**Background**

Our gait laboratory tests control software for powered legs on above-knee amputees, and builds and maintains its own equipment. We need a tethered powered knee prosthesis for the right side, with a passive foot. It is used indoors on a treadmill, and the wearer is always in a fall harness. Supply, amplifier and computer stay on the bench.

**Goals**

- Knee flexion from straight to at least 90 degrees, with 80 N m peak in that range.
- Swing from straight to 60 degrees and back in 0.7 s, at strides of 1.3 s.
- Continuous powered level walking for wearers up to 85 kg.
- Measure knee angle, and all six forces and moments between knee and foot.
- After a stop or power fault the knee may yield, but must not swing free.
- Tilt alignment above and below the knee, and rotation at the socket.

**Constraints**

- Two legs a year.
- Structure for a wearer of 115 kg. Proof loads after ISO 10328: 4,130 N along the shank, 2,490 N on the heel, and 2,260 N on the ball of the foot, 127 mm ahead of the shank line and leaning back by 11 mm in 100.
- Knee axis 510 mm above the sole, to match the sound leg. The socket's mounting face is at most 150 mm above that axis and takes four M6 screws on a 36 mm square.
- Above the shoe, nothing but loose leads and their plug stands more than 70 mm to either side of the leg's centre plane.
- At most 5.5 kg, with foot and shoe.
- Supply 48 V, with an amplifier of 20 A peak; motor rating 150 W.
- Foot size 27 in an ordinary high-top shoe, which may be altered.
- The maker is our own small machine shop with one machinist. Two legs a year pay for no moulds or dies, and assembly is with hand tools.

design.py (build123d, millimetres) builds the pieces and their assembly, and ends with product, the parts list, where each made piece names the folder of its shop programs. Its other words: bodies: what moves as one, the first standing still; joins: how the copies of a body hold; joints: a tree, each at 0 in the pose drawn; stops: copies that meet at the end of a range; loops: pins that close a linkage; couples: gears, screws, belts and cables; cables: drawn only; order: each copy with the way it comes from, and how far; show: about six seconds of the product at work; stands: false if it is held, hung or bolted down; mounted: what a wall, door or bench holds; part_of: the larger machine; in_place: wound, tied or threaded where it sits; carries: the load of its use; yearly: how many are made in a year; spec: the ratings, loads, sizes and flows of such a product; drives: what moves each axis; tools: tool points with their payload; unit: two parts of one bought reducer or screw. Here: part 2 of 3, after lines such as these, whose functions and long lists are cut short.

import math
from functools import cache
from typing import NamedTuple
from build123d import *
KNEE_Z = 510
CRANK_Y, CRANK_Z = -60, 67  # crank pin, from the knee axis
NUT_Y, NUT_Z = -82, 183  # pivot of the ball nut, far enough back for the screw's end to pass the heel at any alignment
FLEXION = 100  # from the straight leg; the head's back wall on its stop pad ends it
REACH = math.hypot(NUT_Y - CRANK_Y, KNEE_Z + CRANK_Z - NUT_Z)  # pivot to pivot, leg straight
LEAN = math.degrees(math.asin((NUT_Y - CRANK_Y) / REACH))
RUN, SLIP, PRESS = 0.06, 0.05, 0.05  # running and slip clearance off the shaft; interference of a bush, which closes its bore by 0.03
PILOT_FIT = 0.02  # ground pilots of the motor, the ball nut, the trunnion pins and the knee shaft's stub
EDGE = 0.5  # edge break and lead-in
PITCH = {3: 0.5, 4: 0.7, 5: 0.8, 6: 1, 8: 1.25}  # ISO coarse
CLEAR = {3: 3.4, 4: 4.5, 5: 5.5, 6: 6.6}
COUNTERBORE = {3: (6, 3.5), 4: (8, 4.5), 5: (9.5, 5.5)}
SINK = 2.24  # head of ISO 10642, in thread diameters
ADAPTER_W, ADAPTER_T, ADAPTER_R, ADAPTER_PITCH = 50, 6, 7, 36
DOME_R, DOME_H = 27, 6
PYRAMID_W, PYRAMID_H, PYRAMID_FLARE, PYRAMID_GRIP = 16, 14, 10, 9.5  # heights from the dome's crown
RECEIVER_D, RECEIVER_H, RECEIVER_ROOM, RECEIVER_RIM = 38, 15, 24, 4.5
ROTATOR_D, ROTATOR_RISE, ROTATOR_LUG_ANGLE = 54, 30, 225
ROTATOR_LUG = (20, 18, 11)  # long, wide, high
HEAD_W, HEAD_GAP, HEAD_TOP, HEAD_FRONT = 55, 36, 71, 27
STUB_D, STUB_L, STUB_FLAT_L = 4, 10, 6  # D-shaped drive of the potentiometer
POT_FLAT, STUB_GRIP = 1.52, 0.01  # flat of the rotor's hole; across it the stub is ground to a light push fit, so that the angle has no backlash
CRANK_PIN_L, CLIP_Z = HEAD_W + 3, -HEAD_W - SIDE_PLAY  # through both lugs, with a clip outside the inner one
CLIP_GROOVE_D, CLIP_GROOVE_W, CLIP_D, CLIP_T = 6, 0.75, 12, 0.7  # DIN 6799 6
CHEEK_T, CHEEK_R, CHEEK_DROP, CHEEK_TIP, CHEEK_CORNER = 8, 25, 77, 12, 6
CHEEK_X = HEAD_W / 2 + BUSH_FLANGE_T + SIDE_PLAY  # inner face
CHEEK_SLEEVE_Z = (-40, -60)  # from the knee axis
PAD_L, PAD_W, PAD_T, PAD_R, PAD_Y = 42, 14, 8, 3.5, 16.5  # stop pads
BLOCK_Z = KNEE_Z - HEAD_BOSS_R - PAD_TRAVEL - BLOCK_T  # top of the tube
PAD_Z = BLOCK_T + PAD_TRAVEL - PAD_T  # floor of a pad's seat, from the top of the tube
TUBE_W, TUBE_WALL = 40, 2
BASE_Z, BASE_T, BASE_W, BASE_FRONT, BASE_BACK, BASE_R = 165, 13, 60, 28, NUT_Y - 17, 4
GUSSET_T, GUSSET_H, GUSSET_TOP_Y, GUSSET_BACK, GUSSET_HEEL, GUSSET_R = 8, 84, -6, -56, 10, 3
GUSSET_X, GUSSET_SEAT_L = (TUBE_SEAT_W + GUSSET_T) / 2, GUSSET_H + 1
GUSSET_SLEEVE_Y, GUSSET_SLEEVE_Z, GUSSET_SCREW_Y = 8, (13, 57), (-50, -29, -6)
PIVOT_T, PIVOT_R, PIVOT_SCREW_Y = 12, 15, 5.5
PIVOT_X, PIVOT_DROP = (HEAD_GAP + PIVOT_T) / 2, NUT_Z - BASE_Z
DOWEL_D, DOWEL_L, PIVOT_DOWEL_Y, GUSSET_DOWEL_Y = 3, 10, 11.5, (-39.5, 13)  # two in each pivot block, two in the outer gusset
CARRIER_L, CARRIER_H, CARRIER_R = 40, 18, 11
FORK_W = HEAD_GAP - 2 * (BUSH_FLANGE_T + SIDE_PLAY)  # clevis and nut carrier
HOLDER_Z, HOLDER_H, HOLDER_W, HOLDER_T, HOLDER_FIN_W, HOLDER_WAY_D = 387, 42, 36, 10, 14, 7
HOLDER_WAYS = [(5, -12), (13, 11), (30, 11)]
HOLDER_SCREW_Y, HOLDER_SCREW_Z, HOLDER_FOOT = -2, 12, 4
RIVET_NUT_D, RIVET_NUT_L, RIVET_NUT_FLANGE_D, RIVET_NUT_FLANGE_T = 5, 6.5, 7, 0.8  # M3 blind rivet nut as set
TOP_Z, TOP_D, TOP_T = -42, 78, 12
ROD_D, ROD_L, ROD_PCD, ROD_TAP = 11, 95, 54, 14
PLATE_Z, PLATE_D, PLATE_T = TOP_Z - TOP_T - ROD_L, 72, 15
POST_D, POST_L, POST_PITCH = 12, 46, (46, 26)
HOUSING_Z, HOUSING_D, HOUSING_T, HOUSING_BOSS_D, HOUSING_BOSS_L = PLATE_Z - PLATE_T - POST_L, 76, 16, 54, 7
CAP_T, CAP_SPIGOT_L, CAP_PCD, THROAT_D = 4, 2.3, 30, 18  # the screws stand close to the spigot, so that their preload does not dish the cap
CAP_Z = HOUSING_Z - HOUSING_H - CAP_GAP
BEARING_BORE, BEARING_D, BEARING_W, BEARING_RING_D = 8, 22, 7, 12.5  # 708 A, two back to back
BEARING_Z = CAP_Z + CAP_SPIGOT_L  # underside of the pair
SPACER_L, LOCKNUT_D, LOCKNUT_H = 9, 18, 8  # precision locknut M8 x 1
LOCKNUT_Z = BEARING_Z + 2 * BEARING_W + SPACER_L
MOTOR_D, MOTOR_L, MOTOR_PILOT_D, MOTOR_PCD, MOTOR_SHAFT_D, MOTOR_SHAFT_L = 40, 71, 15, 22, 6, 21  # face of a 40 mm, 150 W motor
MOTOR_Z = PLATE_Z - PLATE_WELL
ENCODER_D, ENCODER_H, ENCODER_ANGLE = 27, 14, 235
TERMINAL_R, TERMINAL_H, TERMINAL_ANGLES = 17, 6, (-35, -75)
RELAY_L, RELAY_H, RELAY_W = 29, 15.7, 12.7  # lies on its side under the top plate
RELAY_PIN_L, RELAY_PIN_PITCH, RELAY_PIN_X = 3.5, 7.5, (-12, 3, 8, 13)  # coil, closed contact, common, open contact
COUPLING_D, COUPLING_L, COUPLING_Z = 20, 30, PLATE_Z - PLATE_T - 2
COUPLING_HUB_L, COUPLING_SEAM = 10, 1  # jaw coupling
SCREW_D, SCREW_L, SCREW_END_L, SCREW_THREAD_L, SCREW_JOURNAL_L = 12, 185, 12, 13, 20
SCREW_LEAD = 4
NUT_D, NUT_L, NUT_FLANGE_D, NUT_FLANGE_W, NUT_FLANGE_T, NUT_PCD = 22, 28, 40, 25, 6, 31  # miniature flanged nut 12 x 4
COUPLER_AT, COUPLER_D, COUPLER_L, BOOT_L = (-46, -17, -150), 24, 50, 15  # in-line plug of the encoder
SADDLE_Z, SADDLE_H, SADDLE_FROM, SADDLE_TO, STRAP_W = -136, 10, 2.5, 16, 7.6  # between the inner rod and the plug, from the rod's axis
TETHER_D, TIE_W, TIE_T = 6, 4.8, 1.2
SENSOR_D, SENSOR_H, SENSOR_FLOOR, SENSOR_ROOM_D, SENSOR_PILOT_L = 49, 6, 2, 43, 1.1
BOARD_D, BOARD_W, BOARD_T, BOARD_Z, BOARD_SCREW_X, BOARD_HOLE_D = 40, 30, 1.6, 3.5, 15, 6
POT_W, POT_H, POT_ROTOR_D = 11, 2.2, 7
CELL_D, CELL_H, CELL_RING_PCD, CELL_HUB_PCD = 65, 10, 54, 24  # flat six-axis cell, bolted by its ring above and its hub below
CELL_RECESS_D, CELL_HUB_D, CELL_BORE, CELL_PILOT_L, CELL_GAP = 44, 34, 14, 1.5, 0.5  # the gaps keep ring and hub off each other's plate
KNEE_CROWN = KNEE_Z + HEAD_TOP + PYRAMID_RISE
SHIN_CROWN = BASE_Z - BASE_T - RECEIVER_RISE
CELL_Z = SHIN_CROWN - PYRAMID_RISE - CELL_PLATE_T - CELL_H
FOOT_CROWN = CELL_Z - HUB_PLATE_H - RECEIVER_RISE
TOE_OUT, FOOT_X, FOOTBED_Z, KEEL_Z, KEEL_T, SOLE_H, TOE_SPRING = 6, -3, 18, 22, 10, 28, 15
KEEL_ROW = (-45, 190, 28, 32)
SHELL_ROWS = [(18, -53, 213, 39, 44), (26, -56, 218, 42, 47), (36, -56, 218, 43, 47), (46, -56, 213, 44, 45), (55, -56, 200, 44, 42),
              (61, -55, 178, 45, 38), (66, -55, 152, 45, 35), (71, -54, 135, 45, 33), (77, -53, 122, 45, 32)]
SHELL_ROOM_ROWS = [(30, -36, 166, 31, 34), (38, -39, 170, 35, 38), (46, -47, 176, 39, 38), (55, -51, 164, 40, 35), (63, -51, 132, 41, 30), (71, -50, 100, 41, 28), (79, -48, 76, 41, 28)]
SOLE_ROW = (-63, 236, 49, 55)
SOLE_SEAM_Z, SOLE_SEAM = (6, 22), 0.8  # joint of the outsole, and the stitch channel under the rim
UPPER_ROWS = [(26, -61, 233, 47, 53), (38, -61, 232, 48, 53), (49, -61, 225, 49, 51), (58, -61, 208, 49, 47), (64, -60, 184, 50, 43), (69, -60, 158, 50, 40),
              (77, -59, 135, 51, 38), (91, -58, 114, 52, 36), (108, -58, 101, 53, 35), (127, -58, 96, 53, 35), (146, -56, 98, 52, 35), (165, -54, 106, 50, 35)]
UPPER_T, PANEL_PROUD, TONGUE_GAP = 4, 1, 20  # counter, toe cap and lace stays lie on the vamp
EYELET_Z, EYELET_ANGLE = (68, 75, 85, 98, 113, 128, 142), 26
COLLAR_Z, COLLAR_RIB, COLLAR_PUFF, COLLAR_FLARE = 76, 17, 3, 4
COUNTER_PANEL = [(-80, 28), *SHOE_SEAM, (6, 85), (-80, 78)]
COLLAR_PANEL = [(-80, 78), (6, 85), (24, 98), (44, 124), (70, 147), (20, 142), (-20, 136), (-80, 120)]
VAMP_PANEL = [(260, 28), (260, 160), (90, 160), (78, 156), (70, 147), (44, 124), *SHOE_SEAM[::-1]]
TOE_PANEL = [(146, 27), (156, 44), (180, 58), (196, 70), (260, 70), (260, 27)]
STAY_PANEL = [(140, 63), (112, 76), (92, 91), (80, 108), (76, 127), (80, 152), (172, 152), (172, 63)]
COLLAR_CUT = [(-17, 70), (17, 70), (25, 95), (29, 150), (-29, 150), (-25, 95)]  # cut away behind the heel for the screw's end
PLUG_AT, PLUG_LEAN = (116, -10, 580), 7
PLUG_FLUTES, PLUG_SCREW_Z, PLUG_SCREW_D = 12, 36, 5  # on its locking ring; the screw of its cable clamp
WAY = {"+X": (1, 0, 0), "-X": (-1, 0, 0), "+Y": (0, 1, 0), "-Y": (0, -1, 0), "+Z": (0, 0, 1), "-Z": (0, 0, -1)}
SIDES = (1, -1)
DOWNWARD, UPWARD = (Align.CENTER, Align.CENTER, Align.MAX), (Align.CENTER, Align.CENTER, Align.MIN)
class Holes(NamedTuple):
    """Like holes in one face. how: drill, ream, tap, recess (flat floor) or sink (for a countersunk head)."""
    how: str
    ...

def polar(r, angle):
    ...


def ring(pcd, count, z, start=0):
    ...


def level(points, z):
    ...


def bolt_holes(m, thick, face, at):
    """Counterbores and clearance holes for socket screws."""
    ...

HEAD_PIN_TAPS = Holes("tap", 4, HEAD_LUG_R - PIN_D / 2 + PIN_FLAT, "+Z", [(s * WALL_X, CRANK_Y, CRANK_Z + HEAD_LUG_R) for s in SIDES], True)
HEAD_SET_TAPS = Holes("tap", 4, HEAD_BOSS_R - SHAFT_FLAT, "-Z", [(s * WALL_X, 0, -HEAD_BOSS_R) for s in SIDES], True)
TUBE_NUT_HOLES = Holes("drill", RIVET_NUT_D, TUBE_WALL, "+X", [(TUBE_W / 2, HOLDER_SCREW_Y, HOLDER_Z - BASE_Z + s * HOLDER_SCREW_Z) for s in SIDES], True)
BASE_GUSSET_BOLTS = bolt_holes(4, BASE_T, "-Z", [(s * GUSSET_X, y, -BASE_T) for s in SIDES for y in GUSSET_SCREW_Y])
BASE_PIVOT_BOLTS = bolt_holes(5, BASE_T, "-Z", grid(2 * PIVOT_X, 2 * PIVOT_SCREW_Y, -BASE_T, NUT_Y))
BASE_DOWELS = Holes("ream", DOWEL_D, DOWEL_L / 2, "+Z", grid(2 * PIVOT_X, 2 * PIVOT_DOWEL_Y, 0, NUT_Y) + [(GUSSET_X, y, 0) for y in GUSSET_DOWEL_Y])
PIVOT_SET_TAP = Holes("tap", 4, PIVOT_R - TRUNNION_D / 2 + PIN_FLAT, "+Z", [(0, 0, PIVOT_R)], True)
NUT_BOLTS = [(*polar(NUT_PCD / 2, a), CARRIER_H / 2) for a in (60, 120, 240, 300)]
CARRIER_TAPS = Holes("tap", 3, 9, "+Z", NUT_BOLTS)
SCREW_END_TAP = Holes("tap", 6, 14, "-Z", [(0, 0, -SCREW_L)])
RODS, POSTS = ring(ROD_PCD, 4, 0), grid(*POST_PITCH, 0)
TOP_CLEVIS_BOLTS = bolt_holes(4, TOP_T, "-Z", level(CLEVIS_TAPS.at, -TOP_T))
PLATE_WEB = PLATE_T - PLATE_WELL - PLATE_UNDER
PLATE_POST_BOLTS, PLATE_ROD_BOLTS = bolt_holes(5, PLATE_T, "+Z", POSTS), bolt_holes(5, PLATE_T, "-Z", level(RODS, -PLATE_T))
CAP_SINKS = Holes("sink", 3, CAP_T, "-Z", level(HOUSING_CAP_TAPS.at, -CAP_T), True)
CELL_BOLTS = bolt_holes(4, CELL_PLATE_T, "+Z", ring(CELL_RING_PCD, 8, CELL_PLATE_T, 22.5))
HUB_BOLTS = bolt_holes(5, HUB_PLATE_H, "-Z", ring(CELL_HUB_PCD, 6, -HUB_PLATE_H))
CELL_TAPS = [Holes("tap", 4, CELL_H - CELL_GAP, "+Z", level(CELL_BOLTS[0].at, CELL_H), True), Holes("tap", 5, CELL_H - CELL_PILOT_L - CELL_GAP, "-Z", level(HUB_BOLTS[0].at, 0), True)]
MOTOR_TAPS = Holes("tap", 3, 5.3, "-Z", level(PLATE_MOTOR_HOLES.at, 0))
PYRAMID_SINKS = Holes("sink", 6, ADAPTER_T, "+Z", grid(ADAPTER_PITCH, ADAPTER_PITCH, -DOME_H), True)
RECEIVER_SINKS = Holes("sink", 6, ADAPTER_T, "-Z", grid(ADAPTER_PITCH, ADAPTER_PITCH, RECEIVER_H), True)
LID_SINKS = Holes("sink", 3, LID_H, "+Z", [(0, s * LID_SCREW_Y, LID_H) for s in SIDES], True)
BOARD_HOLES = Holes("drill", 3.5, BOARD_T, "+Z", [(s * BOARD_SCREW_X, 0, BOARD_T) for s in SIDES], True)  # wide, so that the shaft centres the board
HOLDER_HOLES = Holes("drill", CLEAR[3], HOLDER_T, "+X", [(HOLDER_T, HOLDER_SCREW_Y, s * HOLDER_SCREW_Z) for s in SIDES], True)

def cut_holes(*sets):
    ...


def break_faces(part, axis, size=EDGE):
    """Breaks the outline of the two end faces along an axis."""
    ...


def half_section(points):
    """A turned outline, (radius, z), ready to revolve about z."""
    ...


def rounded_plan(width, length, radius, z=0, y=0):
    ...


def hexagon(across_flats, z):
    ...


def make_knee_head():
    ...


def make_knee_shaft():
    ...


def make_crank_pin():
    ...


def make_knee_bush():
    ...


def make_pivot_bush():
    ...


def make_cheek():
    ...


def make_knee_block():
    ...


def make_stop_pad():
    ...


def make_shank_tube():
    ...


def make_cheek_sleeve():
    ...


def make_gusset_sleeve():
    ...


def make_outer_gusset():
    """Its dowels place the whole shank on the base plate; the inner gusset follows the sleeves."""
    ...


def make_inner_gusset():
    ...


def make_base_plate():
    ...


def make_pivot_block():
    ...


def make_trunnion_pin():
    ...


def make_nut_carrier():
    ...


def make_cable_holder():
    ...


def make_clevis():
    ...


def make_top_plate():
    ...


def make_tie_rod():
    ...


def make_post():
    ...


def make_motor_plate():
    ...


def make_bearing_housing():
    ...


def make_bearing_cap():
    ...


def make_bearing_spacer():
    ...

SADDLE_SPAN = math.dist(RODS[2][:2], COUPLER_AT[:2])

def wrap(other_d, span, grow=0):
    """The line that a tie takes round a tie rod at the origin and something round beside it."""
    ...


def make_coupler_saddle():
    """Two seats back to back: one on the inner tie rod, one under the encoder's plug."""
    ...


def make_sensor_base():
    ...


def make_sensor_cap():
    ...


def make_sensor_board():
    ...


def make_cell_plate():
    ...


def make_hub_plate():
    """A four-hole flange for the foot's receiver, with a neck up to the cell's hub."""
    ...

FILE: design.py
# ================================================================ bought: drive
def make_motor():
    with BuildPart() as part:
        Cylinder(MOTOR_D / 2, MOTOR_L, align=UPWARD)
        break_faces(part, Axis.Z, 1)
        Cylinder((MOTOR_PILOT_D - PILOT_FIT) / 2, 2, align=DOWNWARD)
        with Locations((0, 0, 10)):  # room of the winding
            Cylinder(MOTOR_D / 2 - 3, MOTOR_L - 16, align=UPWARD, mode=Mode.SUBTRACT)
        Hole((MOTOR_SHAFT_D + RUN) / 2)
        for angle in TERMINAL_ANGLES:
            with Locations(Location((*polar(TERMINAL_R, angle), MOTOR_L), angle)):
                Box(1.5, 4, TERMINAL_H, align=UPWARD)
        cut_holes(MOTOR_TAPS)
    return part.part


def make_rotor():
    shaft, winding, commutator = MOTOR_SHAFT_D / 2, MOTOR_D / 2 - 3.5, 7
    with BuildPart() as part:
        revolve(half_section([(0, -MOTOR_SHAFT_L), (shaft - EDGE, -MOTOR_SHAFT_L), (shaft, EDGE - MOTOR_SHAFT_L), (shaft, 10.1), (winding, 10.1), (winding, MOTOR_L - 17),
                              (commutator, MOTOR_L - 17), (commutator, MOTOR_L - 6.1), (shaft, MOTOR_L - 6.1), (shaft, MOTOR_L + 3), (9, MOTOR_L + 3), (9, MOTOR_L + 6), (0, MOTOR_L + 6)]), Axis.Z)
    return part.part


def make_encoder():
    with BuildPart() as part:
        Cylinder(ENCODER_D / 2, ENCODER_H, align=UPWARD)
        chamfer(part.edges().sort_by(Axis.Z)[-1], 1)
        with Locations(Location((*polar(ENCODER_D / 2, ENCODER_ANGLE), ENCODER_H / 2 + 1), ENCODER_ANGLE)):  # lead outlet
            Box(6, 10, 8)
        Cylinder(10, 8, align=UPWARD, mode=Mode.SUBTRACT)
    return part.part


def make_shorting_relay():
    """Shorts the motor when its coil loses the tether's 24 V; the pins point to the back."""
    with BuildPart() as part:
        Box(RELAY_L, RELAY_H, RELAY_W, align=DOWNWARD)
        break_faces(part, Axis.Y)
        with Locations(*[(x, -RELAY_H / 2, (s * RELAY_PIN_PITCH - RELAY_W) / 2) for x in RELAY_PIN_X for s in SIDES]):
            Box(1, 2 * RELAY_PIN_L, 1)
    return part.part


def make_coupling():
    """Backlash-free jaw coupling with a clamp hub at each end; jaws and spider are drawn as one ring."""
    with BuildPart() as part:
        Cylinder(COUPLING_D / 2, COUPLING_L, align=DOWNWARD)
        break_faces(part, Axis.Z)
        for z in (-COUPLING_HUB_L - COUPLING_SEAM, COUPLING_HUB_L - COUPLING_L):
            revolve(half_section([(8, z), (COUPLING_D, z), (COUPLING_D, z + COUPLING_SEAM), (8, z + COUPLING_SEAM)]), Axis.Z, mode=Mode.SUBTRACT)
        Hole(MOTOR_SHAFT_D / 2)
        for z in (-4.5, 4.5 - COUPLING_L):
            with Locations((COUPLING_D / 2, 0, z)):
                Box(COUPLING_D, 1, 9, mode=Mode.SUBTRACT)
            cut_holes(Holes("recess", 5, COUPLING_D / 2 - 4, "-Y", [(6, -COUPLING_D / 2, z)]))
    return part.part


def make_ball_screw():
    """From the bearing shoulder: journal, M8 x 1 and drive end above, the track below; its helix is left plain."""
    r, journal, drive = SCREW_D / 2, BEARING_BORE / 2, MOTOR_SHAFT_D / 2
    top = SCREW_JOURNAL_L + SCREW_THREAD_L
    with BuildPart() as part:
        revolve(half_section([(0, -SCREW_L), (r - 1, -SCREW_L), (r, 1 - SCREW_L), (r, 0), (journal, 0), (journal, top - EDGE), (journal - EDGE, top), (drive, top),
                              (drive, top + SCREW_END_L - EDGE), (drive - EDGE, top + SCREW_END_L), (0, top + SCREW_END_L)]), Axis.Z)
        cut_holes(SCREW_END_TAP)  # for a flanged screw that keeps the nut on its track
    return part.part


def make_ball_nut():
    with BuildPart() as part:
        with BuildSketch():
            Circle(NUT_FLANGE_D / 2)
            Rectangle(NUT_FLANGE_W, NUT_FLANGE_D + 1, mode=Mode.INTERSECT)
        extrude(amount=NUT_FLANGE_T)
        Cylinder((NUT_D - PILOT_FIT) / 2, NUT_L - NUT_FLANGE_T, align=DOWNWARD)
        break_faces(part, Axis.Z)
        Hole((SCREW_D + SLIP) / 2)
        cut_holes(*bolt_holes(3, NUT_FLANGE_T, "+Z", level(NUT_BOLTS, NUT_FLANGE_T)))
    return part.part


def make_bearing_inner():
    with BuildPart() as part:
        Cylinder(BEARING_RING_D / 2, BEARING_W, align=UPWARD)
        Hole(BEARING_BORE / 2)
    return part.part


def make_bearing_outer():
    """The outer ring with its balls, cage and shields."""
    bore, land, r, w = (BEARING_RING_D + SLIP) / 2, THROAT_D / 2, BEARING_D / 2, BEARING_W
    with BuildPart() as part:
        revolve(half_section([(bore, 0.3), (land, 0.3), (land, 0), (r, 0), (r, w), (land, w), (land, w - 0.3), (bore, w - 0.3)]), Axis.Z)
    return part.part


def make_locknut():
    with BuildPart() as part:
        Cylinder(LOCKNUT_D / 2, LOCKNUT_H, align=UPWARD)
        break_faces(part, Axis.Z)
        Box(LOCKNUT_D + 1, LOCKNUT_D - 2, 3 * LOCKNUT_H, mode=Mode.INTERSECT)
        Hole(BEARING_BORE / 2)
    return part.part


# ================================================================ bought: adapters
def dome_section(depth):
    with BuildSketch(Plane.XZ) as sketch:
        with Locations((0, -DOME_R)):
            Circle(DOME_R)
        Rectangle(DOME_R, depth, align=(Align.MIN, Align.MAX), mode=Mode.INTERSECT)
    return sketch.sketch


@cache
def pyramid():
    """Dome and inverted pyramid of the modular system, about the dome's crown."""
    with BuildPart() as part:
        with BuildSketch(Plane.XY.offset(PYRAMID_H)):
            Rectangle(PYRAMID_W, PYRAMID_W)
        extrude(amount=-PYRAMID_H - 2, taper=PYRAMID_FLARE)
        revolve(dome_section(DOME_H), Axis.Z)
    return part.part


GRIP_R = PYRAMID_W / 2 - (PYRAMID_H - PYRAMID_GRIP) * math.tan(math.radians(PYRAMID_FLARE))
GRIPS = [Rot(0, 0, a) * Pos(GRIP_R, 0, PYRAMID_GRIP) * Rot(0, 90 + PYRAMID_FLARE, 0) for a in range(0, 360, 90)]  # tips of the set screws, z outward


def cut_receiver():
    revolve(dome_section(DOME_H), Axis.Z, mode=Mode.SUBTRACT)
    Cylinder(RECEIVER_ROOM / 2, 2 * RECEIVER_H, mode=Mode.SUBTRACT)
    with Locations(*GRIPS):
        Cylinder(4, ROTATOR_D / 2, align=UPWARD, mode=Mode.SUBTRACT)


def make_pyramid_plate():
    with BuildPart() as part:
        extrude(rounded_plan(ADAPTER_W + 4, ADAPTER_W + 4, ADAPTER_R + 4, -DOME_H), -ADAPTER_T)
        add(pyramid())
        cut_holes(PYRAMID_SINKS)
    return part.part


def make_receiver():
    r = RECEIVER_D / 2
    with BuildPart() as part:
        revolve(half_section([(0, -RECEIVER_RIM), (r - 2.5, -RECEIVER_RIM), (r, -1), (r, RECEIVER_H), (0, RECEIVER_H)]), Axis.Z)
        with Locations(*RECEIVER_SINKS.spots()):  # room for the screws' heads
            Cylinder(7.2, RECEIVER_H + RECEIVER_RIM, align=UPWARD, mode=Mode.SUBTRACT)
        extrude(rounded_plan(ADAPTER_W + 2, ADAPTER_W + 2, ADAPTER_R + 1, RECEIVER_H), ADAPTER_T)
        cut_receiver()
        Hole(RECEIVER_ROOM / 2 - 2)
        cut_holes(RECEIVER_SINKS)
    return part.part


ROTATOR_TOP = ROTATOR_RISE - DOME_H
ROTATOR_LUG_AT = Rot(0, 0, ROTATOR_LUG_ANGLE) * Pos(ROTATOR_D / 2 + 1, 0, ROTATOR_TOP - ROTATOR_LUG[2] / 2 - 1)
ROTATOR_SCREW_AT = ROTATOR_LUG_AT * Pos(4.5, -ROTATOR_LUG[1] / 2 + 3, 0) * Rot(90, 0, 0)


def make_rotation_adapter():
    """Receiver below, threaded pyramid above, locked by the clamp lug."""
    r = ROTATOR_D / 2
    with BuildPart() as part:
        revolve(half_section([(0, -RECEIVER_RIM), (r - 6, -RECEIVER_RIM), (r - 1.5, 0), (r, 5), (r, ROTATOR_TOP - 3), (r - 3, ROTATOR_TOP), (0, ROTATOR_TOP)]), Axis.Z)
        with BuildSketch(Plane(ROTATOR_LUG_AT * Rot(90, 0, 0))):
            SlotOverall(ROTATOR_LUG[0], ROTATOR_LUG[2])
        extrude(amount=ROTATOR_LUG[1] / 2, both=True)
        with Locations(ROTATOR_LUG_AT * Pos(2, 0, 0)):
            Box(ROTATOR_LUG[0], 1.5, ROTATOR_LUG[2] + 4, mode=Mode.SUBTRACT)
        with Locations(ROTATOR_SCREW_AT):
            Cylinder(3.8, 6, align=UPWARD, mode=Mode.SUBTRACT)
            Cylinder(CLEAR[4] / 2, ROTATOR_LUG[1] / 2 - 3, align=DOWNWARD, mode=Mode.SUBTRACT)
            Cylinder(2, ROTATOR_LUG[1], align=DOWNWARD, mode=Mode.SUBTRACT)
        with Locations((0, 0, ROTATOR_RISE)):
            add(pyramid())
        cut_receiver()
    return part.part


# ================================================================ bought: sensors and plugs
CELL_OUTLET = (0, CELL_D / 2 + 8, CELL_H / 2)


def make_load_cell():
    r, bore, hub, recess, floor = CELL_D / 2, CELL_BORE / 2, CELL_HUB_D / 2, CELL_RECESS_D / 2, CELL_H - CELL_PILOT_L - CELL_GAP
    with BuildPart() as part:
        revolve(half_section([(bore, 0), (hub, 0), (hub, CELL_GAP), (r, CELL_GAP), (r, CELL_H), (recess, CELL_H), (recess, floor), (bore, floor)]), Axis.Z)
        with BuildSketch(Plane(CELL_OUTLET, z_dir=WAY["-Y"])):
            Circle(3.5)
        extrude(amount=10)
        cut_holes(*CELL_TAPS)
    return part.part


def make_potentiometer():
    with BuildPart() as part:
        extrude(rounded_plan(POT_W, POT_W, 2), POT_H)
        Hole((POT_ROTOR_D + SLIP) / 2)
    return part.part


def make_pot_rotor():
    with BuildPart() as part:
        with BuildSketch():
            Circle(POT_ROTOR_D / 2)
            Circle(STUB_D / 2, mode=Mode.SUBTRACT)
            with Locations((0, -POT_FLAT - 0.5)):
                Rectangle(STUB_D - 0.6, 1)
        extrude(amount=POT_H)
    return part.part


def make_coupler():
    with BuildPart() as part:
        Cylinder(COUPLER_D / 2, COUPLER_L)
        fillet(part.edges().filter_by(GeomType.CIRCLE), 3)
    return part.part


def make_coupler_boot():
    with BuildPart() as part:
        Cylinder(COUPLER_D / 2 + 0.5, BOOT_L, align=UPWARD)
        fillet(part.edges().sort_by(Axis.Z)[-1], 9)
    return part.part


def make_tether_plug():
    with BuildPart() as part:
        revolve(half_section([(0, 26), (11.5, 26), (13.5, 30), (13.5, 42), (15, 42), (15, 56), (12, 56), (12, 50), (0, 50)]), Axis.Z)
        with Locations(*ring(32, PLUG_FLUTES, 49)):
            Cylinder(2, 16, mode=Mode.SUBTRACT)
        with Locations(Location((*polar(13, 215), PLUG_SCREW_Z), 215) * Rot(0, 90, 0)):
            Cylinder(PLUG_SCREW_D / 2, 5)
    return part.part


def make_tether_boot():
    with BuildPart() as part:
        Cone(8.5, 11.5, 26, align=UPWARD)
    return part.part


TIE_SPAN = (ROD_D + TETHER_D) / 2 + 0.3


def tie(other_d, span, width, head_at, head):
    with BuildPart() as part:
        extrude(wrap(other_d, span, TIE_T), width / 2, both=True)
        with Locations(head_at):
            Box(*head)
        extrude(wrap(other_d, span), head[2], both=True, mode=Mode.SUBTRACT)
    return part.part


def make_cable_tie():
    return tie(TETHER_D + 0.6, TIE_SPAN, TIE_W, (3, ROD_D / 2 + 5.5, 0), (7, 11, 7.5))


def make_coupler_strap():
    return tie(COUPLER_D, SADDLE_SPAN, STRAP_W, (SADDLE_SPAN / 2, -COUPLER_D / 2, 0), (9, 7, STRAP_W + 4))


# ================================================================ bought: foot, shell and shoe
def foot_point(angle, z, back, front, heel, ball, grow=0):
    """On a level outline of a right foot, turned out by TOE_OUT; the angle runs from the heel round the outer side."""
    length, (ahead, aside) = front - back + 2 * grow, polar(1, angle)
    fullness, share = length / 165, (1 - ahead) / 2
    half = heel + (ball - heel) * (1 + math.tanh(6 * (share - 0.48))) / 2 + grow
    return Vector(FOOT_X + half * math.tanh(fullness * aside) / math.tanh(fullness), back - grow + share * length, z).rotate(Axis.Z, -TOE_OUT)


def foot_plan(*row):
    count = 28
    return Face(Wire([Edge.make_spline([foot_point(k * 360 / count, *row) for k in range(count)], periodic=True, parameters=list(range(count + 1)))]))


def side_panel(points):
    with BuildSketch(Plane.YZ) as sketch:
        Polygon(*points, align=None)
    return sketch.sketch


def make_foot_keel():
    with BuildPart() as part:
        extrude(foot_plan(0, *KEEL_ROW), KEEL_T, dir=WAY["+Z"])
        extrude(side_panel([(30, KEEL_T), (KEEL_ROW[1] + 5, KEEL_T / 2), (KEEL_ROW[1] + 5, KEEL_T + 1), (30, KEEL_T + 1)]), 80, both=True, mode=Mode.SUBTRACT)  # thins toward the toe
    return part.part


def make_foot_pyramid():
    with BuildPart() as part:
        extrude(rounded_plan(42, 54, 14, -DOME_H), KEEL_Z + KEEL_T + DOME_H - FOOT_CROWN)
        add(pyramid())
    return part.part


def make_foot_shell():
    with BuildPart() as part:
        loft([foot_plan(*row) for row in SHELL_ROWS])
        extrude(foot_plan(KEEL_Z, *KEEL_ROW, 0.1), KEEL_T + 0.1, dir=WAY["+Z"], mode=Mode.SUBTRACT)
        loft([foot_plan(*row) for row in SHELL_ROOM_ROWS], mode=Mode.SUBTRACT)  # leaves a lip over the keel's heel and toe
    return part.part


def make_shoe_sole():
    seams = [(z + k * SOLE_SEAM, 0 if k else -SOLE_SEAM) for z in SOLE_SEAM_Z for k in (-1, 0, 1)]
    with BuildPart() as part:
        loft([foot_plan(z, *SOLE_ROW, grow) for z, grow in ((0, -2.5), (3, 0), *seams, (SOLE_H - 2, 0), (SOLE_H, -0.6))], ruled=True)
        extrude(foot_plan(FOOTBED_Z, *SOLE_ROW, -6.5), SOLE_H, dir=WAY["+Z"], mode=Mode.SUBTRACT)
        toe = SOLE_ROW[1] + 5
        with BuildSketch(Plane.YZ):
            with BuildLine():
                TangentArc((toe - 110, -0.5), (toe, TOE_SPRING), tangent=(1, 0))
                Polyline((toe, TOE_SPRING), (toe, -5), (toe - 110, -5), (toe - 110, -0.5))
            make_face()
        extrude(amount=100, both=True, mode=Mode.SUBTRACT)
    return part.part


@cache
def shoe_room():
    with BuildPart() as part:
        loft([foot_plan(z - 2 + 6 * (z == UPPER_ROWS[-1][0]), *plan, -UPPER_T) for z, *plan in UPPER_ROWS])
    return part.part


def overlay(panel):
    """A panel that stands proud of the vamp."""
    with BuildPart() as part:
        loft([foot_plan(*row, PANEL_PROUD) for row in UPPER_ROWS])
        extrude(side_panel(panel), 100, both=True, mode=Mode.INTERSECT)
    return part.part


def lace_stays():
    """One each side of the tongue."""
    with BuildPart() as part:
        add(overlay(STAY_PANEL))
        with Locations(Rot(0, 0, -TOE_OUT) * Pos(FOOT_X, 0, 0)):
            Box(TONGUE_GAP, 400, 400, mode=Mode.SUBTRACT)
    return part.part


def make_shoe_vamp():
    with BuildPart() as part:
        loft([foot_plan(*row) for row in UPPER_ROWS])
        add([overlay(TOE_PANEL), lace_stays()])
        extrude(side_panel(VAMP_PANEL), 100, both=True, mode=Mode.INTERSECT)
        add(shoe_room(), mode=Mode.SUBTRACT)
    return part.part


def make_shoe_counter():
    with BuildPart() as part:
        add(overlay(COUNTER_PANEL))
        add(shoe_room(), mode=Mode.SUBTRACT)
    return part.part


def upper_row(z):
    low, high = next(pair for pair in zip(UPPER_ROWS, UPPER_ROWS[1:]) if pair[0][0] <= z <= pair[1][0])
    return [a + (b - a) * (z - low[0]) / (high[0] - low[0]) for a, b in zip(low, high)]


@cache
def shoe_collar():
    """The padded collar, quilted in ribs; open at the laces and behind the heel."""
    steps = range(19)
    with BuildPart() as part:
        loft([foot_plan(*upper_row(COLLAR_Z + k * COLLAR_RIB / 4), 1 + COLLAR_FLARE * k / steps[-1] + COLLAR_PUFF * abs(math.sin(k * math.pi / 4))) for k in steps])
        extrude(side_panel(COLLAR_PANEL), 100, both=True, mode=Mode.INTERSECT)
        add(shoe_room(), mode=Mode.SUBTRACT)
        with BuildSketch(Plane.XZ.offset(20)):
            with Locations((2 * FOOT_X, 0)):
                Polygon(*COLLAR_CUT, align=None)
        extrude(amount=70, mode=Mode.SUBTRACT)
    return part.part


def make_shoe_outer_collar():
    with BuildPart() as part:
        add(shoe_collar().solids().sort_by(Axis.X)[-1])
    return part.part


def make_shoe_inner_collar():
    with BuildPart() as part:
        add(shoe_collar().solids().sort_by(Axis.X)[0])
    return part.part


# ================================================================ bought: fasteners
KEY = {3: 2.5, 4: 3, 5: 4, 6: 5, 8: 6}
CAP_HEAD, BUTTON_HEAD = {3: 5.5, 4: 7, 5: 8.5, 6: 10}, {3: (5.7, 1.65), 6: (10.5, 3.3)}


def shank_section(m, length):
    return [(m / 2, 0.1 * m - length), (0.4 * m, -length), (0, -length)]


def screw(section, key, top, deep):
    with BuildPart() as part:
        revolve(half_section(section), Axis.Z)
        extrude(hexagon(key, top), -deep, mode=Mode.SUBTRACT)
    return part.part


def cap_screw(m, length):
    r = CAP_HEAD[m] / 2
    return screw([(0, m), (0.9 * r, m), (r, 0.9 * m), (r, 0), (m / 2, 0), *shank_section(m, length)], KEY[m], m, 0.55 * m)


def button_screw(m, length, flange=()):
    d, h = BUTTON_HEAD[m]
    under = [(flange[0] / 2, flange[1]), (flange[0] / 2, 0)] if flange else [(d / 2, 0)]
    lift = flange[1] if flange else 0
    return screw([(0, lift + h), (0.2 * d, lift + h), (0.35 * d, lift + 0.75 * h), (0.45 * d, lift + 0.4 * h), (d / 2, lift + (0 if flange else 0.15 * h)), *under, (m / 2, 0),
                  *shank_section(m, length)], 0.65 * m, lift + h, 0.6 * h)


def sunk_screw(m, length):
    r = SINK * m / 2
    return screw([(0, 0), (r, 0), (m / 2, m / 2 - r), *shank_section(m, length)], 0.65 * m, 0, 0.44 * m)


def set_screw(m, length):
    return screw([(0, 0), (m / 2, 0), *shank_section(m, length)], m / 2, 0, 0.55 * m)


def make_rivet_nut():
    """As set: the shank has folded up behind the tube's wall."""
    r, flange = RIVET_NUT_D / 2, RIVET_NUT_FLANGE_D / 2
    with BuildPart() as part:
        revolve(half_section([(1.5, -RIVET_NUT_L), (r, -RIVET_NUT_L), (r, -TUBE_WALL - 1), (flange - 0.3, -TUBE_WALL - 1), (flange - 0.3, -TUBE_WALL), (r, -TUBE_WALL), (r, 0), (flange, 0),
                              (flange, RIVET_NUT_FLANGE_T), (2, RIVET_NUT_FLANGE_T), (2, -TUBE_WALL), (1.5, -TUBE_WALL)]), Axis.Z)
    return part.part


def make_pin_clip():
    with BuildPart() as part:
        with BuildSketch():
            Circle(CLIP_D / 2)
            Circle(CLIP_GROOVE_D / 2, mode=Mode.SUBTRACT)
            Rectangle(CLIP_D, 0.8 * CLIP_GROOVE_D, align=(Align.MIN, Align.CENTER), mode=Mode.SUBTRACT)
        extrude(amount=CLIP_T)
    return part.part


def make_dowel():
    with BuildPart() as part:
        Cylinder(DOWEL_D / 2, DOWEL_L, align=UPWARD)
        break_faces(part, Axis.Z, 0.3)
    return part.part


# ================================================================ places
KNEE = Pos(0, 0, KNEE_Z)
BASE = Pos(0, 0, BASE_Z)
ACTUATOR = Pos(0, CRANK_Y, KNEE_Z + CRANK_Z) * Rot(LEAN, 0, 0)
CARRIER = ACTUATOR * Pos(0, 0, -REACH)
OUTWARD = {1: Plane.YZ.location, -1: Rot(0, 0, 180) * Plane.YZ.location}  # z along +x or -x, y up
SENSOR = KNEE * OUTWARD[1] * Pos(0, 0, CHEEK_X + CHEEK_T)
CELL_TOP, CELL_HUB = Pos(0, 0, CELL_Z + CELL_H), Pos(0, 0, CELL_Z)
CRANK_PIN = KNEE * Pos(HEAD_W / 2, CRANK_Y, CRANK_Z) * OUTWARD[1]
PIVOTS = [Pos(s * PIVOT_X, NUT_Y, NUT_Z) for s in SIDES]
PYRAMID_PLATES = [Pos(0, 0, z) for z in (KNEE_CROWN, SHIN_CROWN)]
RECEIVERS = [Pos(0, 0, z) for z in (KNEE_CROWN + ROTATOR_RISE, SHIN_CROWN, FOOT_CROWN)]
PLUG = Pos(*PLUG_AT) * Rot(0, PLUG_LEAN, 0)
SADDLE = ACTUATOR * Pos(*RODS[2][:2], SADDLE_Z) * Rot(0, 0, math.degrees(math.atan2(COUPLER_AT[1] - RODS[2][1], COUPLER_AT[0] - RODS[2][0])))
TIES = [(RODS[3], -89, -60), (RODS[3], -119, -60), (RODS[0], -94, -25)]  # rod, level, way to the tether


def along(z):
    return ACTUATOR * Pos(0, 0, z)


if __name__ == "__main__":
    receiver, pyramid_plate, adapter_screw = make_receiver(), make_pyramid_plate(), sunk_screw(6, 16)
    cheek, knee_bush, pivot_bush, stop_pad = make_cheek(), make_knee_bush(), make_pivot_bush(), make_stop_pad()
    cheek_sleeve, gusset_sleeve, sleeve_screw = make_cheek_sleeve(), make_gusset_sleeve(), button_screw(6, 12, (13.6, 1.2))
    rivet_nut, pivot_block, trunnion_pin, dowel = make_rivet_nut(), make_pivot_block(), make_trunnion_pin(), make_dowel()
    tie_rod, post, inner, outer, boot, cable_tie = make_tie_rod(), make_post(), make_bearing_inner(), make_bearing_outer(), make_coupler_boot(), make_cable_tie()
    m3x10, m4x12, m4x16, m5x16, m5x20, m5x35, m5x65 = cap_screw(3, 10), cap_screw(4, 12), cap_screw(4, 16), cap_screw(5, 16), cap_screw(5, 20), cap_screw(5, 35), cap_screw(5, 65)
    set8x12, set8x16, set4x10, set4x12 = set_screw(8, 12), set_screw(8, 16), set_screw(4, 10), set_screw(4, 12)
    sunk3x10, sunk3x20, button3x10, button3x12 = sunk_screw(3, 10), sunk_screw(3, 20), button_screw(3, 10), button_screw(3, 12)
    sunk3, sunk4, sunk5 = (COUNTERBORE[m][1] for m in (3, 4, 5))
    assembly = Compound(children=[
        *[place * receiver for place in RECEIVERS],  # Receiver
        *[place * grip * Pos(0, 0, 12) * set8x12 for place in RECEIVERS for grip in GRIPS],  # Receiver set screw
        Pos(0, 0, KNEE_CROWN) * make_rotation_adapter(),  # Rotation adapter-1
        *[Pos(0, 0, KNEE_CROWN) * grip * Pos(0, 0, 16) * set8x16 for grip in GRIPS],  # Rotator set screw
        Pos(0, 0, KNEE_CROWN) * ROTATOR_SCREW_AT * m4x12,  # Rotator clamp screw-1
        *[place * pyramid_plate for place in PYRAMID_PLATES],  # Pyramid plate
        *[place * spot * adapter_screw for place in PYRAMID_PLATES for spot in PYRAMID_SINKS.spots()],  # Adapter screw
        *[place * spot * adapter_screw for place in RECEIVERS[1:] for spot in RECEIVER_SINKS.spots()],  # Adapter screw
        KNEE * make_knee_head(),  # Knee head-1
        KNEE * OUTWARD[1] * make_knee_shaft(),  # Knee shaft-1
        *[KNEE * spot * set4x12 for spot in HEAD_SET_TAPS.spots(HEAD_SET_TAPS.depth - 12)],  # Shaft set screw
        CRANK_PIN * make_crank_pin(),  # Crank pin-1
        CRANK_PIN * Pos(0, 0, CLIP_Z - CLIP_GROOVE_W) * make_pin_clip(),  # Pin clip-1
        *[KNEE * spot * set4x10 for spot in HEAD_PIN_TAPS.spots(HEAD_PIN_TAPS.depth - 10)],  # Pin set screw
        *[place * spot * set4x10 for place in PIVOTS for spot in PIVOT_SET_TAP.spots(PIVOT_SET_TAP.depth - 10)],  # Pin set screw
        *[KNEE * Rot(0, 0, turn) * Pos(CHEEK_X, 0, 0) * cheek for turn in (0, 180)],  # Cheek
        *[KNEE * OUTWARD[s] * Pos(0, 0, CHEEK_X) * knee_bush for s in SIDES],  # Knee bush

        Pos(0, 0, BLOCK_Z) * make_knee_block(),  # Knee block-1
        *[Pos(0, s * PAD_Y, BLOCK_Z + PAD_Z) * stop_pad for s in SIDES],  # Stop pad
        BASE * make_shank_tube(),  # Shank tube-1
        *[KNEE * Pos(0, 0, z) * OUTWARD[1] * cheek_sleeve for z in CHEEK_SLEEVE_Z],  # Cheek sleeve
        *[BASE * Pos(0, GUSSET_SLEEVE_Y, z) * OUTWARD[1] * gusset_sleeve for z in GUSSET_SLEEVE_Z],  # Gusset sleeve
        *[KNEE * Pos(s * (CHEEK_X + CHEEK_T), 0, z) * OUTWARD[s] * sleeve_screw for s in SIDES for z in CHEEK_SLEEVE_Z],  # Sleeve screw
        *[BASE * Pos(s * (GUSSET_X + GUSSET_T / 2), GUSSET_SLEEVE_Y, z) * OUTWARD[s] * sleeve_screw for s in SIDES for z in GUSSET_SLEEVE_Z],  # Sleeve screw
        BASE * make_base_plate(),  # Base plate-1
        BASE * Pos(GUSSET_X, 0, 0) * make_outer_gusset(),  # Outer gusset-1
        BASE * Pos(-GUSSET_X, 0, 0) * make_inner_gusset(),  # Inner gusset-1
        *[BASE * spot * m4x16 for spot in BASE_GUSSET_BOLTS[0].spots(sunk4)],  # Gusset screw
        *[place * pivot_block for place in PIVOTS],  # Pivot block
        *[BASE * spot * dowel for spot in BASE_DOWELS.spots(BASE_DOWELS.depth)],  # Dowel
        *[BASE * spot * m5x16 for spot in BASE_PIVOT_BOLTS[0].spots(sunk5)],  # Pivot block screw
        *[Pos(s * (PIVOT_X + PIVOT_T / 2), NUT_Y, NUT_Z) * OUTWARD[s] * trunnion_pin for s in SIDES],  # Trunnion pin
        *[BASE * spot * rivet_nut for spot in TUBE_NUT_HOLES.spots()],  # Rivet nut
        Pos(TUBE_W / 2, 0, HOLDER_Z) * make_cable_holder(),  # Cable holder-1
        *[Pos(TUBE_W / 2, 0, HOLDER_Z) * spot * button3x12 for spot in HOLDER_HOLES.spots(HOLDER_T - HOLDER_FOOT)],  # Holder screw
        SENSOR * make_sensor_base(),  # Sensor base-1
        SENSOR * Pos(0, 0, BOARD_Z) * make_sensor_board(),  # Sensor board-1
        SENSOR * Pos(0, 0, BOARD_Z + BOARD_T) * make_potentiometer(),  # Potentiometer-1
        SENSOR * Pos(0, 0, BOARD_Z + BOARD_T) * make_pot_rotor(),  # Potentiometer rotor-1
        *[SENSOR * Pos(0, 0, BOARD_Z) * spot * button3x10 for spot in BOARD_HOLES.spots()],  # Board screw
        SENSOR * Pos(0, 0, SENSOR_H) * make_sensor_cap(),  # Sensor cap-1
        *[SENSOR * Pos(0, 0, SENSOR_H) * spot * sunk3x20 for spot in LID_SINKS.spots()],  # Sensor cap screw
        ACTUATOR * make_clevis(),  # Clevis-1
        *[place * Pos(s * FORK_W / 2, 0, 0) * OUTWARD[-s] * pivot_bush for place in (ACTUATOR, CARRIER) for s in SIDES],  # Pivot bush
        along(TOP_Z) * make_top_plate(),  # Top plate-1
        *[along(TOP_Z) * spot * m4x16 for spot in TOP_CLEVIS_BOLTS[0].spots(sunk4)],  # Clevis screw
        *[along(PLATE_Z + ROD_L / 2) * Pos(*p) * tie_rod for p in RODS],  # Tie rod
        *[along(TOP_Z) * Pos(*p) * m5x20 for p in RODS],  # Rod screw
        *[along(PLATE_Z) * spot * m5x20 for spot in PLATE_ROD_BOLTS[0].spots(sunk5)],  # Rod screw
        along(PLATE_Z) * make_motor_plate(),  # Motor plate-1
        along(MOTOR_Z) * make_motor(),  # Motor-1
        along(MOTOR_Z) * make_rotor(),  # Motor rotor-1
        along(MOTOR_Z + MOTOR_L) * make_encoder(),  # Encoder-1
        along(TOP_Z - TOP_T) * make_shorting_relay(),  # Shorting relay-1
        *[along(MOTOR_Z - PLATE_WEB) * spot * m3x10 for spot in MOTOR_TAPS.spots()],  # Motor screw
        along(COUPLING_Z) * make_coupling(),  # Coupling-1
        *[along(HOUSING_Z + POST_L / 2) * Pos(*p) * post for p in POSTS],  # Post
        *[along(PLATE_Z) * spot * m5x65 for spot in PLATE_POST_BOLTS[0].spots(sunk5)],  # Post screw
        along(HOUSING_Z) * make_bearing_housing(),  # Bearing housing-1
        *[along(BEARING_Z + k * BEARING_W) * outer for k in range(2)],  # Thrust bearing outer ring
        *[along(BEARING_Z + k * BEARING_W) * inner for k in range(2)],  # Thrust bearing inner ring
        along(CAP_Z) * make_bearing_cap(),  # Bearing cap-1
        *[along(CAP_Z) * spot * sunk3x10 for spot in CAP_SINKS.spots()],  # Bearing cap screw
        along(LOCKNUT_Z - SPACER_L) * make_bearing_spacer(),  # Bearing spacer-1
        along(LOCKNUT_Z) * make_locknut(),  # Locknut-1
        along(BEARING_Z) * make_ball_screw(),  # Ball screw-1
        along(BEARING_Z) * SCREW_END_TAP.spots()[0] * sleeve_screw,  # Nut keeper screw-1
        CARRIER * Pos(0, 0, CARRIER_H / 2) * make_ball_nut(),  # Ball nut-1
        CARRIER * make_nut_carrier(),  # Nut carrier-1
        *[CARRIER * spot * m3x10 for spot in CARRIER_TAPS.spots(sunk3 - NUT_FLANGE_T)],  # Ball nut screw
        SADDLE * make_coupler_saddle(),  # Coupler saddle-1
        SADDLE * make_coupler_strap(),  # Coupler strap-1
        ACTUATOR * Pos(*COUPLER_AT) * make_coupler(),  # Encoder coupler-1
        *[ACTUATOR * Pos(*COUPLER_AT) * Rot(turn, 0, 0) * Pos(0, 0, COUPLER_L / 2) * boot for turn in (0, 180)],  # Coupler boot
        *[along(z) * Pos(*rod) * Rot(0, 0, way) * cable_tie for rod, z, way in TIES],  # Cable tie
        PLUG * make_tether_plug(),  # Tether plug-1
        PLUG * make_tether_boot(),  # Tether boot-1
        CELL_TOP * make_cell_plate(),  # Cell plate-1
        CELL_HUB * make_load_cell(),  # Load cell-1
        CELL_HUB * make_hub_plate(),  # Hub plate-1
        *[CELL_TOP * spot * m4x12 for spot in CELL_BOLTS[0].spots(sunk4)],  # Cell screw
        *[CELL_HUB * spot * m5x35 for spot in HUB_BOLTS[0].spots(sunk5)],  # Hub screw
        Pos(0, 0, FOOT_CROWN) * make_foot_pyramid(),  # Foot pyramid-1
        Pos(0, 0, KEEL_Z) * make_foot_keel(),  # Foot keel-1
        Location() * make_foot_shell(),  # Foot shell-1
        Location() * make_shoe_sole(),  # Shoe sole-1
        Location() * make_shoe_vamp(),  # Shoe vamp-1
        Location() * make_shoe_counter(),  # Shoe counter-1
        Location() * make_shoe_outer_collar(),  # Shoe outer collar-1
        Location() * make_shoe_inner_collar(),  # Shoe inner collar-1
    ])


# ================================================================ product
def copies(name, first, last=None):
    """Names of copies: 1 to first, or first to last."""
    return [f"{name}-{k}" for k in (range(1, first + 1) if last is None else range(first, last + 1))]


def at(place, *point):
    return [round(v, 3) for v in (place * Pos(*point)).position]


def way(place, *direction):
    return [round(v, 5) for v in (place * Pos(*direction)).position - place.position]


def threads(*sets):
    return [{"male": False, "d": h.d, "pitch": PITCH[h.d], "from": at(s, 0, 0, 0), "to": at(s, 0, 0, -h.depth)} for h in sets for s in h.spots()]


def grip_threads(outside):
    return [{"male": False, "d": 8, "pitch": PITCH[8], "from": at(g, 0, 0, outside / 2 - GRIP_R), "to": at(g, 0, 0, RECEIVER_ROOM / 2 - GRIP_R)} for g in GRIPS]


def male(d, start, end, pitch=None):
    return [{"male": True, "d": d, "pitch": pitch or PITCH[d], "from": [0, 0, start], "to": [0, 0, end]}]


def made(name, material, finish, **more):
    return {name: {"folder": name.lower().replace(" ", "_"), "material": material, "finish": finish, **more}}


def bought(name, what, finish=None, material=None, grams=None, **more):
    return {name: {"bought": what, **{k: v for k, v in dict(finish=finish, material=material, grams=grams).items() if v}, **more}}


def put(names, side=None, travel=40):
    step = {"put": [names] if isinstance(names, str) else names}
    return {**step, "from": list(side), "travel": travel} if side else step


def set_screws(name, first):
    return [put(f"{name}-{first + k}", way(grip, 0, 0, 1), 25) for k, grip in enumerate(GRIPS)]


def cable(d, finish, *points):
    """points: (body, place, direction); those on the motor cage are given along the actuator."""
    return {"d": d, "finish": finish, "through": [[b, at(ACTUATOR, *p), way(ACTUATOR, *t)] if b == "cage" else [b, list(p), list(t)] for b, p, t in points]}


AL61, AL75, BRIGHT, BLACK = "aluminium 6061-T6", "aluminium 7075-T6", "aluminium", "#232325 anodised aluminium"
MOTOR = "brushed DC motor 40 x 71, 48 V 150 W, 60.3 mNm/A, with 500-line encoder"
BALL_SCREW = "ball screw 12 x 4, ground, flanged nut with wipers, machined ends"
THRUST_BEARING = "angular contact ball bearing 708 A, 8 x 22 x 7, shielded"
POTENTIOMETER = "hollow-shaft rotary position potentiometer 10k, 11 mm"
FOOT, SHOE = "low-profile carbon prosthetic foot, size 27, with pyramid", "high-top shoe, size 44, right"
COUPLER, TETHER = "in-line 6-pole keyed plug and socket with boots", "circular tether plug, keyed, with screwed locking ring, 2 x 20 A and 26 signal pins"
LEFT, RIGHT, FRONT, BACK, UP, DOWN = (WAY[k] for k in ("-X", "+X", "+Y", "-Y", "+Z", "-Z"))
AXIAL, AXIAL_DOWN = way(ACTUATOR, 0, 0, 1), way(ACTUATOR, 0, 0, -1)
BENT_Y, BENT_Z, _ = Vector(CRANK_Y, CRANK_Z).rotate(Axis.Z, FLEXION)
STROKE = REACH - math.hypot(NUT_Y - BENT_Y, KNEE_Z + BENT_Z - NUT_Z)  # 137 mm, 34 turns
ARM = abs(CRANK_Y * math.cos(math.radians(LEAN)) + CRANK_Z * math.sin(math.radians(LEAN)))  # lever of the straight leg: 64 mm
RATIO, EFFICIENCY = 2 * math.pi * ARM / SCREW_LEAD, 0.85  # 100 : 1 straight, 141 : 1 at 45 degrees, 100 : 1 at 90, 75 : 1 at 100
MOTOR_RATED, MOTOR_RPM, KNEE_PEAK = 0.187, 7590, 80  # N m; the amplifier's 20 A give 1.2 N m, 102 to 144 at the knee from 0 to 90 degrees, and the controller limits that to 80
MEAN_SPEED = FLEXION * MOTOR_RPM / 60 * SCREW_LEAD / STROKE  # degrees a second, unloaded

TETHER_END, TERMINAL_Z = (17, -33, -60), MOTOR_Z + MOTOR_L + TERMINAL_H
RELAY_Z = TOP_Z - TOP_T - RELAY_W / 2  # between its two rows of pins
TETHER_WAY = [(rod[0] + polar(TIE_SPAN, angle)[0], rod[1] + polar(TIE_SPAN, angle)[1], z) for rod, z, angle in TIES]
COUPLER_ENDS = [(*COUPLER_AT[:2], COUPLER_AT[2] + s * (COUPLER_L / 2 + BOOT_L)) for s in SIDES]
HOLDER_A, HOLDER_B, HOLDER_C = [(TUBE_W / 2 + x, y) for x, y in HOLDER_WAYS]
HOLDER_TOP, HOLDER_BOTTOM = HOLDER_Z + HOLDER_H / 2, HOLDER_Z - HOLDER_H / 2


def cell_lead(finish, side):
    """One of the load cell's two shielded leads: up the shank, through the holder in a service loop, and on to the plug."""
    (ax, ay), (bx, by), (cx, cy), k = HOLDER_A, HOLDER_B, HOLDER_C, 1.2 * side
    return cable(2.2, finish, ("shank", (k, CELL_OUTLET[1], CELL_Z + CELL_OUTLET[2]), FRONT), ("shank", (k, 50, 112), UP), ("shank", (6 + k, 38, 170), (0.1, -0.2, 1)),
                 ("shank", (17 + k, 25, 290), (0.1, 0, 1)), ("shank", (bx + k, by, HOLDER_BOTTOM), UP), ("shank", (bx + k, by, HOLDER_TOP), UP),
                 ("shank", (29 + k, 0, HOLDER_TOP + 14), (-0.3, -1, 0)), ("shank", (ax + k, ay, HOLDER_TOP), DOWN), ("shank", (ax + k, ay, HOLDER_BOTTOM), DOWN),
                 ("shank", (24 + k, -20, 282), DOWN), ("shank", (29 + k, -4, 252), (0.4, 1, 0)), ("shank", (35 + k, 9, 280), UP),
                 ("shank", (cx + k, cy - 1, HOLDER_BOTTOM), UP), ("shank", (cx + k, cy - 1, HOLDER_Z + 12), UP), ("shank", (78 + k, 10, 432), (0.3, 0, 1)),
                 ("shank", (84 + k, 10, 480), (0.2, 0, 1)), ("thigh", at(PLUG, k, 5, 0), way(PLUG, 0, 0, 1)))


def on_instep(z, aside, lift):
    return [round(v, 1) for v in foot_point(180 - aside, *upper_row(z), lift) + Vector(0, 0, lift / 2)]


def lace(side):
    """One end of the shoelace: across the instep from eyelet to eyelet, then hanging from the knot."""
    points = []
    for k, (z, above) in enumerate(zip(EYELET_Z, EYELET_Z[1:])):
        s = side * (-1) ** k
        points += [("shank", on_instep(z, s * EYELET_ANGLE, 1), (0, -0.5, 1)), ("shank", on_instep((z + above) / 2, 0, 2.5 + side), (-s, -0.2, 0.3))]
    hanging = [("shank", on_instep(z, s * angle, lift), (0.2 * s, 0.4, -1)) for z, angle, lift in ((112, 30, 8), (76, 34, 5)) for s in [-side * (-1) ** k]]
    return cable(3, "#eeeeee fabric", *points, *hanging)


product = {
    "name": "Powered knee prosthesis",
    "yearly": 2,  # a laboratory's own build
    "pieces": {
        **made("Knee head", AL75, BRIGHT), **made("Knee shaft", "stainless steel 420", "stainless steel"),
        **made("Knee bush", "phosphor bronze", "bronze"), **made("Pivot bush", "phosphor bronze", "bronze"),
        **made("Cheek", AL75, "#808285 anodised aluminium"), **made("Knee block", AL75, BRIGHT), **made("Stop pad", "rubber NBR", "black rubber"),
        **made("Shank tube", AL61, BRIGHT), **made("Cheek sleeve", AL75, BRIGHT), **made("Gusset sleeve", AL75, BRIGHT),
        **made("Outer gusset", AL75, BRIGHT), **made("Inner gusset", AL75, BRIGHT), **made("Base plate", AL75, BRIGHT), **made("Pivot block", AL75, BLACK),
        **made("Trunnion pin", "stainless steel 420", "stainless steel"), **made("Crank pin", "stainless steel 420", "stainless steel"),
        **made("Nut carrier", AL75, BRIGHT), **made("Clevis", AL75, BRIGHT), **made("Top plate", AL61, BRIGHT), **made("Tie rod", AL61, BLACK),
        **made("Motor plate", AL61, BRIGHT), **made("Post", AL61, BRIGHT), **made("Bearing housing", AL61, BLACK), **made("Bearing cap", AL61, BLACK),
        **made("Bearing spacer", "stainless steel 303", "stainless steel"), **made("Cell plate", AL75, BRIGHT), **made("Hub plate", AL75, BRIGHT),
        **made("Sensor base", "PA12", "black plastic"), **made("Sensor cap", "PA12", "#a9a9a6 plastic"), **made("Sensor board", "FR4", "green plastic"),
        **made("Cable holder", "PA12", "white plastic"), **made("Coupler saddle", "PA12", "black plastic"),
        **bought("Motor", MOTOR, "black paint", "steel", 330, threads=threads(MOTOR_TAPS)), **bought("Motor rotor", MOTOR, "steel", "steel", 150),
        **bought("Encoder", MOTOR, "black plastic", "PA6-GF30", 15),
        **bought("Shorting relay", "power relay, 24 V coil, one changeover contact 16 A, 29 x 12.7 x 15.7", "white plastic", "PA6-GF30", 14),
        **bought("Coupling", "backlash-free jaw coupling 20 x 30, clamp hubs, bores 6 and 6, 5 N m", BRIGHT, "aluminium", 21),
        **bought("Ball screw", BALL_SCREW, "steel", "steel", 165, threads=male(BEARING_BORE, SCREW_JOURNAL_L, SCREW_JOURNAL_L + SCREW_THREAD_L, 1) + threads(SCREW_END_TAP)),
        **bought("Ball nut", BALL_SCREW, "steel", "steel", 78),
        **bought("Thrust bearing outer ring", THRUST_BEARING, "steel", "steel", 8), **bought("Thrust bearing inner ring", THRUST_BEARING, "steel", "steel", 4),
        **bought("Locknut", "precision bearing locknut M8 x 1, 18 x 8, with locking screw", "blackened steel", "steel", 12, threads=[{"male": False, "d": BEARING_BORE, "pitch": 1, "from": [0, 0, 0], "to": [0, 0, LOCKNUT_H]}]),
        **bought("Receiver", "four-hole pyramid receiver, titanium, 125 kg", "polished steel", "titanium", 65, threads=grip_threads(RECEIVER_D)),
        **bought("Pyramid plate", "four-hole pyramid adapter, titanium, 125 kg", "#55565a metal", "titanium", 60),
        **bought("Rotation adapter", "rotatable double adapter, receiver and pyramid, 125 kg", "#cfd0c6 metal", "aluminium", 125,
                 threads=grip_threads(ROTATOR_D) + [{"male": False, "d": 4, "pitch": PITCH[4], "from": at(ROTATOR_SCREW_AT, 0, 0, -7), "to": at(ROTATOR_SCREW_AT, 0, 0, -15)}]),
        **bought("Load cell", "flat six-axis load cell 65 x 10, range 5000 N and 200 N m, overload 300 %", "stainless steel", "stainless steel", 190, threads=threads(*CELL_TAPS)),
        **bought("Potentiometer", POTENTIOMETER, "black plastic", "PA6-GF30", 0.4), **bought("Potentiometer rotor", POTENTIOMETER, "white plastic", "acetal (POM)", 0.1),
        **bought("Encoder coupler", COUPLER, "white plastic", "PA6", 14), **bought("Coupler boot", COUPLER, "black plastic", "PVC", 4),
        **bought("Tether plug", TETHER, "#1d2f9c plastic", "PA6-GF30", 25), **bought("Tether boot", TETHER, "black plastic", "PVC", 8),
        **bought("Cable tie", "cable tie 4.8 mm", "white plastic", "PA6", 1), **bought("Coupler strap", "cable tie 7.6 mm", "black plastic", "PA6", 2),
        **bought("Foot pyramid", FOOT, "#55565a metal", "titanium", 80), **bought("Foot keel", FOOT, "black plastic", "carbon fibre", 140),
        **bought("Foot shell", "prosthetic foot shell, size 27, right", "#c8956a rubber", "foam", 200),
        **bought("Shoe sole", SHOE, "#ece8e4 rubber", "rubber", 210), **bought("Shoe vamp", SHOE, "#e6e6e8 leather", "leather", 110), **bought("Shoe counter", SHOE, "#1d1d20 leather", "leather", 30),
        **bought("Shoe outer collar", SHOE, "#cfcac2 leather", "foam", 15), **bought("Shoe inner collar", SHOE, "#cfcac2 leather", "foam", 15),
        **bought("Rivet nut", "M3 blind rivet nut, flat head, ribbed shank", "stainless steel", "stainless steel", 0.8, set=True,
                 threads=threads(Holes("tap", 3, RIVET_NUT_L - TUBE_WALL, "+Z", [(0, 0, -TUBE_WALL)]))),
        **{name: {"bought": "ISO 7380-2 flanged button screw M6 x 12", "finish": "stainless steel", "material": "stainless steel", "grams": 5, "threads": male(6, 0, -12)} for name in ("Sleeve screw", "Nut keeper screw")},
        **bought("Rod screw", "ISO4762 M5x20", "stainless steel"), **bought("Sensor cap screw", "ISO10642 M3x20", "stainless steel"),
        **{name: {"bought": size} for name, size in {
            "Receiver set screw": "ISO4026 M8x12", "Rotator set screw": "ISO4026 M8x16", "Rotator clamp screw": "ISO4762 M4x12", "Adapter screw": "ISO10642 M6x16",
            "Shaft set screw": "ISO4026 M4x12", "Gusset screw": "ISO4762 M4x16", "Pin set screw": "ISO4026 M4x10", "Pin clip": "DIN6799 6", "Dowel": "ISO2338 3x10", "Pivot block screw": "ISO4762 M5x16",
            "Holder screw": "ISO7380 M3x12", "Board screw": "ISO7380 M3x10", "Clevis screw": "ISO4762 M4x16", "Hub screw": "ISO4762 M5x35",
            "Motor screw": "ISO4762 M3x10", "Post screw": "ISO4762 M5x65", "Bearing cap screw": "ISO10642 M3x10", "Ball nut screw": "ISO4762 M3x10", "Cell screw": "ISO4762 M4x12"}.items()},
    },
    "bodies": {
        "thigh": ["Knee head-1", "Knee shaft-1", *copies("Shaft set screw", 2), "Crank pin-1", "Pin clip-1", *copies("Pin set screw", 2), "Pyramid plate-1", *copies("Adapter screw", 4), "Rotation adapter-1",
                  *copies("Rotator set screw", 4), "Rotator clamp screw-1", "Receiver-1", *copies("Receiver set screw", 4), "Potentiometer rotor-1", "Tether plug-1", "Tether boot-1"],
        "shank": ["Shank tube-1", "Knee block-1", *copies("Stop pad", 2), *copies("Cheek", 2), *copies("Knee bush", 2), *copies("Cheek sleeve", 2), *copies("Gusset sleeve", 2),
                  *copies("Sleeve screw", 8), "Base plate-1", "Outer gusset-1", "Inner gusset-1", *copies("Gusset screw", 6), *copies("Pivot block", 2), *copies("Dowel", 6), *copies("Pivot block screw", 4),
                  *copies("Trunnion pin", 2), *copies("Pin set screw", 3, 4), *copies("Rivet nut", 2), "Cable holder-1", *copies("Holder screw", 2), "Sensor base-1", "Sensor board-1", "Potentiometer-1", *copies("Board screw", 2), "Sensor cap-1",
                  *copies("Sensor cap screw", 2), *copies("Receiver", 2, 3), *copies("Receiver set screw", 5, 12), "Pyramid plate-2", *copies("Adapter screw", 5, 16), "Cell plate-1", "Hub plate-1",
                  "Load cell-1", *copies("Cell screw", 8), *copies("Hub screw", 6), "Foot pyramid-1", "Foot keel-1", "Foot shell-1", "Shoe sole-1", "Shoe vamp-1", "Shoe counter-1", "Shoe outer collar-1", "Shoe inner collar-1"],
        "cage": ["Clevis-1", *copies("Pivot bush", 2), "Top plate-1", *copies("Clevis screw", 4), *copies("Tie rod", 4), *copies("Rod screw", 8), "Motor plate-1", "Motor-1", "Encoder-1", "Shorting relay-1",
                 *copies("Motor screw", 6), *copies("Post", 4), *copies("Post screw", 4), "Bearing housing-1", *copies("Thrust bearing outer ring", 2), "Bearing cap-1",
                 *copies("Bearing cap screw", 4), "Coupler saddle-1", "Coupler strap-1", "Encoder coupler-1", *copies("Coupler boot", 2), *copies("Cable tie", 3)],
        "spindle": ["Ball screw-1", "Nut keeper screw-1", "Motor rotor-1", "Coupling-1", "Locknut-1", "Bearing spacer-1", *copies("Thrust bearing inner ring", 2)],
        "nut": ["Nut carrier-1", "Ball nut-1", *copies("Ball nut screw", 4), *copies("Pivot bush", 3, 4)],
    },
